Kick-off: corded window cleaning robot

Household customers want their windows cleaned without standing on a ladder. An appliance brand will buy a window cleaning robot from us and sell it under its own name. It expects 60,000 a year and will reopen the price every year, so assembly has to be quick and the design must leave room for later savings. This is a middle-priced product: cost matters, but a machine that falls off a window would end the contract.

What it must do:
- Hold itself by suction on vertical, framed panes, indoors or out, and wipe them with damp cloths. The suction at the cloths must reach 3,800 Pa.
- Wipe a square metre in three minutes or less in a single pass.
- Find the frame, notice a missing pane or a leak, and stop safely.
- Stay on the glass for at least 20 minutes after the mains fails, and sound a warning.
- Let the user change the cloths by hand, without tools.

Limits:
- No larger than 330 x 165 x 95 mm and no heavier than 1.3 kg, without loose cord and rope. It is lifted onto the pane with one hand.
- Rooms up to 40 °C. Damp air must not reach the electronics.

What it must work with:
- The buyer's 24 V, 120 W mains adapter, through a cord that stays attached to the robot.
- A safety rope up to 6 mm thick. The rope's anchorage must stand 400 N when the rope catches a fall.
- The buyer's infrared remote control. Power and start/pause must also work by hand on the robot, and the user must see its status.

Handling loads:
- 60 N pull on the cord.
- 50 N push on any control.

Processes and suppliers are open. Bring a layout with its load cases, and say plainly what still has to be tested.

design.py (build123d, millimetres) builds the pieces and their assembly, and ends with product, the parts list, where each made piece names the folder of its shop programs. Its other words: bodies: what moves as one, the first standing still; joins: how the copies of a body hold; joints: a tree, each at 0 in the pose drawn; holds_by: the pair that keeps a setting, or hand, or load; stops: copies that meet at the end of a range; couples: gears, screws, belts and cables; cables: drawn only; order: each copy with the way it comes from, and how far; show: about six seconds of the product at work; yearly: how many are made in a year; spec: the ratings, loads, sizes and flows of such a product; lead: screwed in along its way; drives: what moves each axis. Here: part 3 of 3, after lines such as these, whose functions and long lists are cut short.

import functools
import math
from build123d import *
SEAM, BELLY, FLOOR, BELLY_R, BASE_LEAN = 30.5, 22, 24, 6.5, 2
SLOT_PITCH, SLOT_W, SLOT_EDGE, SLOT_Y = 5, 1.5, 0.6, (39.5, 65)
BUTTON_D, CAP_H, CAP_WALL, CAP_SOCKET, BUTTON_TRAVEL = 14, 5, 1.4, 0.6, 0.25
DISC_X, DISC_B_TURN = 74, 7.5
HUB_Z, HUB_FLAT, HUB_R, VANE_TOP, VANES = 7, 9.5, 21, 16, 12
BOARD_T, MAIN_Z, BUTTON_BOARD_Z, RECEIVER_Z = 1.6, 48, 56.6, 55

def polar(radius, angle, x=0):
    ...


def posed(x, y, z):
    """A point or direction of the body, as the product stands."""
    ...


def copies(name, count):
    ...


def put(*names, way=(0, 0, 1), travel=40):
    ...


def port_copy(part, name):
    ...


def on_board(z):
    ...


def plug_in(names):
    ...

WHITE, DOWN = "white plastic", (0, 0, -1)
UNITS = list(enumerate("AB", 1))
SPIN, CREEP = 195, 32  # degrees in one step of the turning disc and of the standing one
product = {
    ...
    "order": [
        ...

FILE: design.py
        {"group": "receiver board", "steps": [put("Receiver board-1"), put([port_copy("Socket", name) for name in on_board(RECEIVER_Z)])]},
        {"group": "shell", "steps": [put("Top shell-1"), put("Window-1", "Light guide-1", "Power inlet-1", way=DOWN), put("@button board", way=DOWN), put(copies("Button board screw", 4), way=DOWN),
                                     put("@receiver board", way=DOWN), put(copies("Receiver board screw", 4), way=DOWN), *plug_in(on_board(BUTTON_BOARD_Z) + on_board(RECEIVER_Z))]},
        put("@shell", travel=70), put(copies("Shell screw", 8), way=DOWN, travel=60),
        *[step for n, u in UNITS for step in ({"group": f"disc {u}", "steps": [put(f"Disc hub-{n}"), put(f"Disc-{n}", way=DOWN)]}, put(f"@disc {u}", way=DOWN))],
        put(copies("Disc screw", 2), way=DOWN),
        *[step for n, u in UNITS for step in ({"group": f"pad {u}", "steps": [put(f"Cloth ring-{n}"), put(f"Cloth-{n}", way=DOWN)]}, put(f"@pad {u}", way=DOWN))],
    ],
    # The gait: one disc spins and slips, while the other is driven slowly the same way, stands still on the pane and swings the body round itself; then they swap
    "show": [
        {"move": {"power button": BUTTON_TRAVEL}, "seconds": 0.3},
        {"move": {"power button": 0, "start button": BUTTON_TRAVEL}, "seconds": 0.3},
        {"move": {"start button": 0, "fan": 720}, "seconds": 0.6},
        {"move": {"disc A": -CREEP, "disc B": -SPIN, "fan": 2160}, "seconds": 1.3, "steady": True},
        {"move": {"disc A": SPIN - CREEP, "disc B": CREEP - SPIN, "fan": 3600}, "seconds": 1.3, "steady": True},
        {"move": {"disc A": SPIN - 2 * CREEP, "disc B": CREEP - 2 * SPIN, "fan": 5040}, "seconds": 1.3, "steady": True},
        {"move": {"disc A": 2 * (SPIN - CREEP), "disc B": 2 * (CREEP - SPIN), "fan": 6480}, "seconds": 1.3, "steady": True},
    ],
    "spec": {
        "size": [147, 295, 85], "grams": 1140, "volts": 24, "watts": 120,
        "loads": [*[{"joint": f"disc {u}", "newton_metres": 2.4} for _, u in UNITS],
                  {"on": "Rope pin-1", "newtons": 400, "way": posed(-1, 0, 0)},  # a fall into the safety rope
                  {"on": "Power inlet-1", "newtons": 60, "way": [0, 0, 1]},  # a pull on the cord
                  *[{"on": button, "newtons": 50, "way": [0, 0, -1]} for button in copies("Button", 2)],
                  {"on": "Base-1", "newtons": 97, "way": [0, 0, -1], "at": [0, 0, FLOOR]}],  # 3800 Pa over both discs
        "flows": [{"of": "air", "bar": 0.038, "in": posed(*polar(26, 15, s * DISC_X), VANE_TOP), "out": posed(0, s * (SLOT_Y[0] + 3), 70)} for s in (-1, 1)],
    },
}
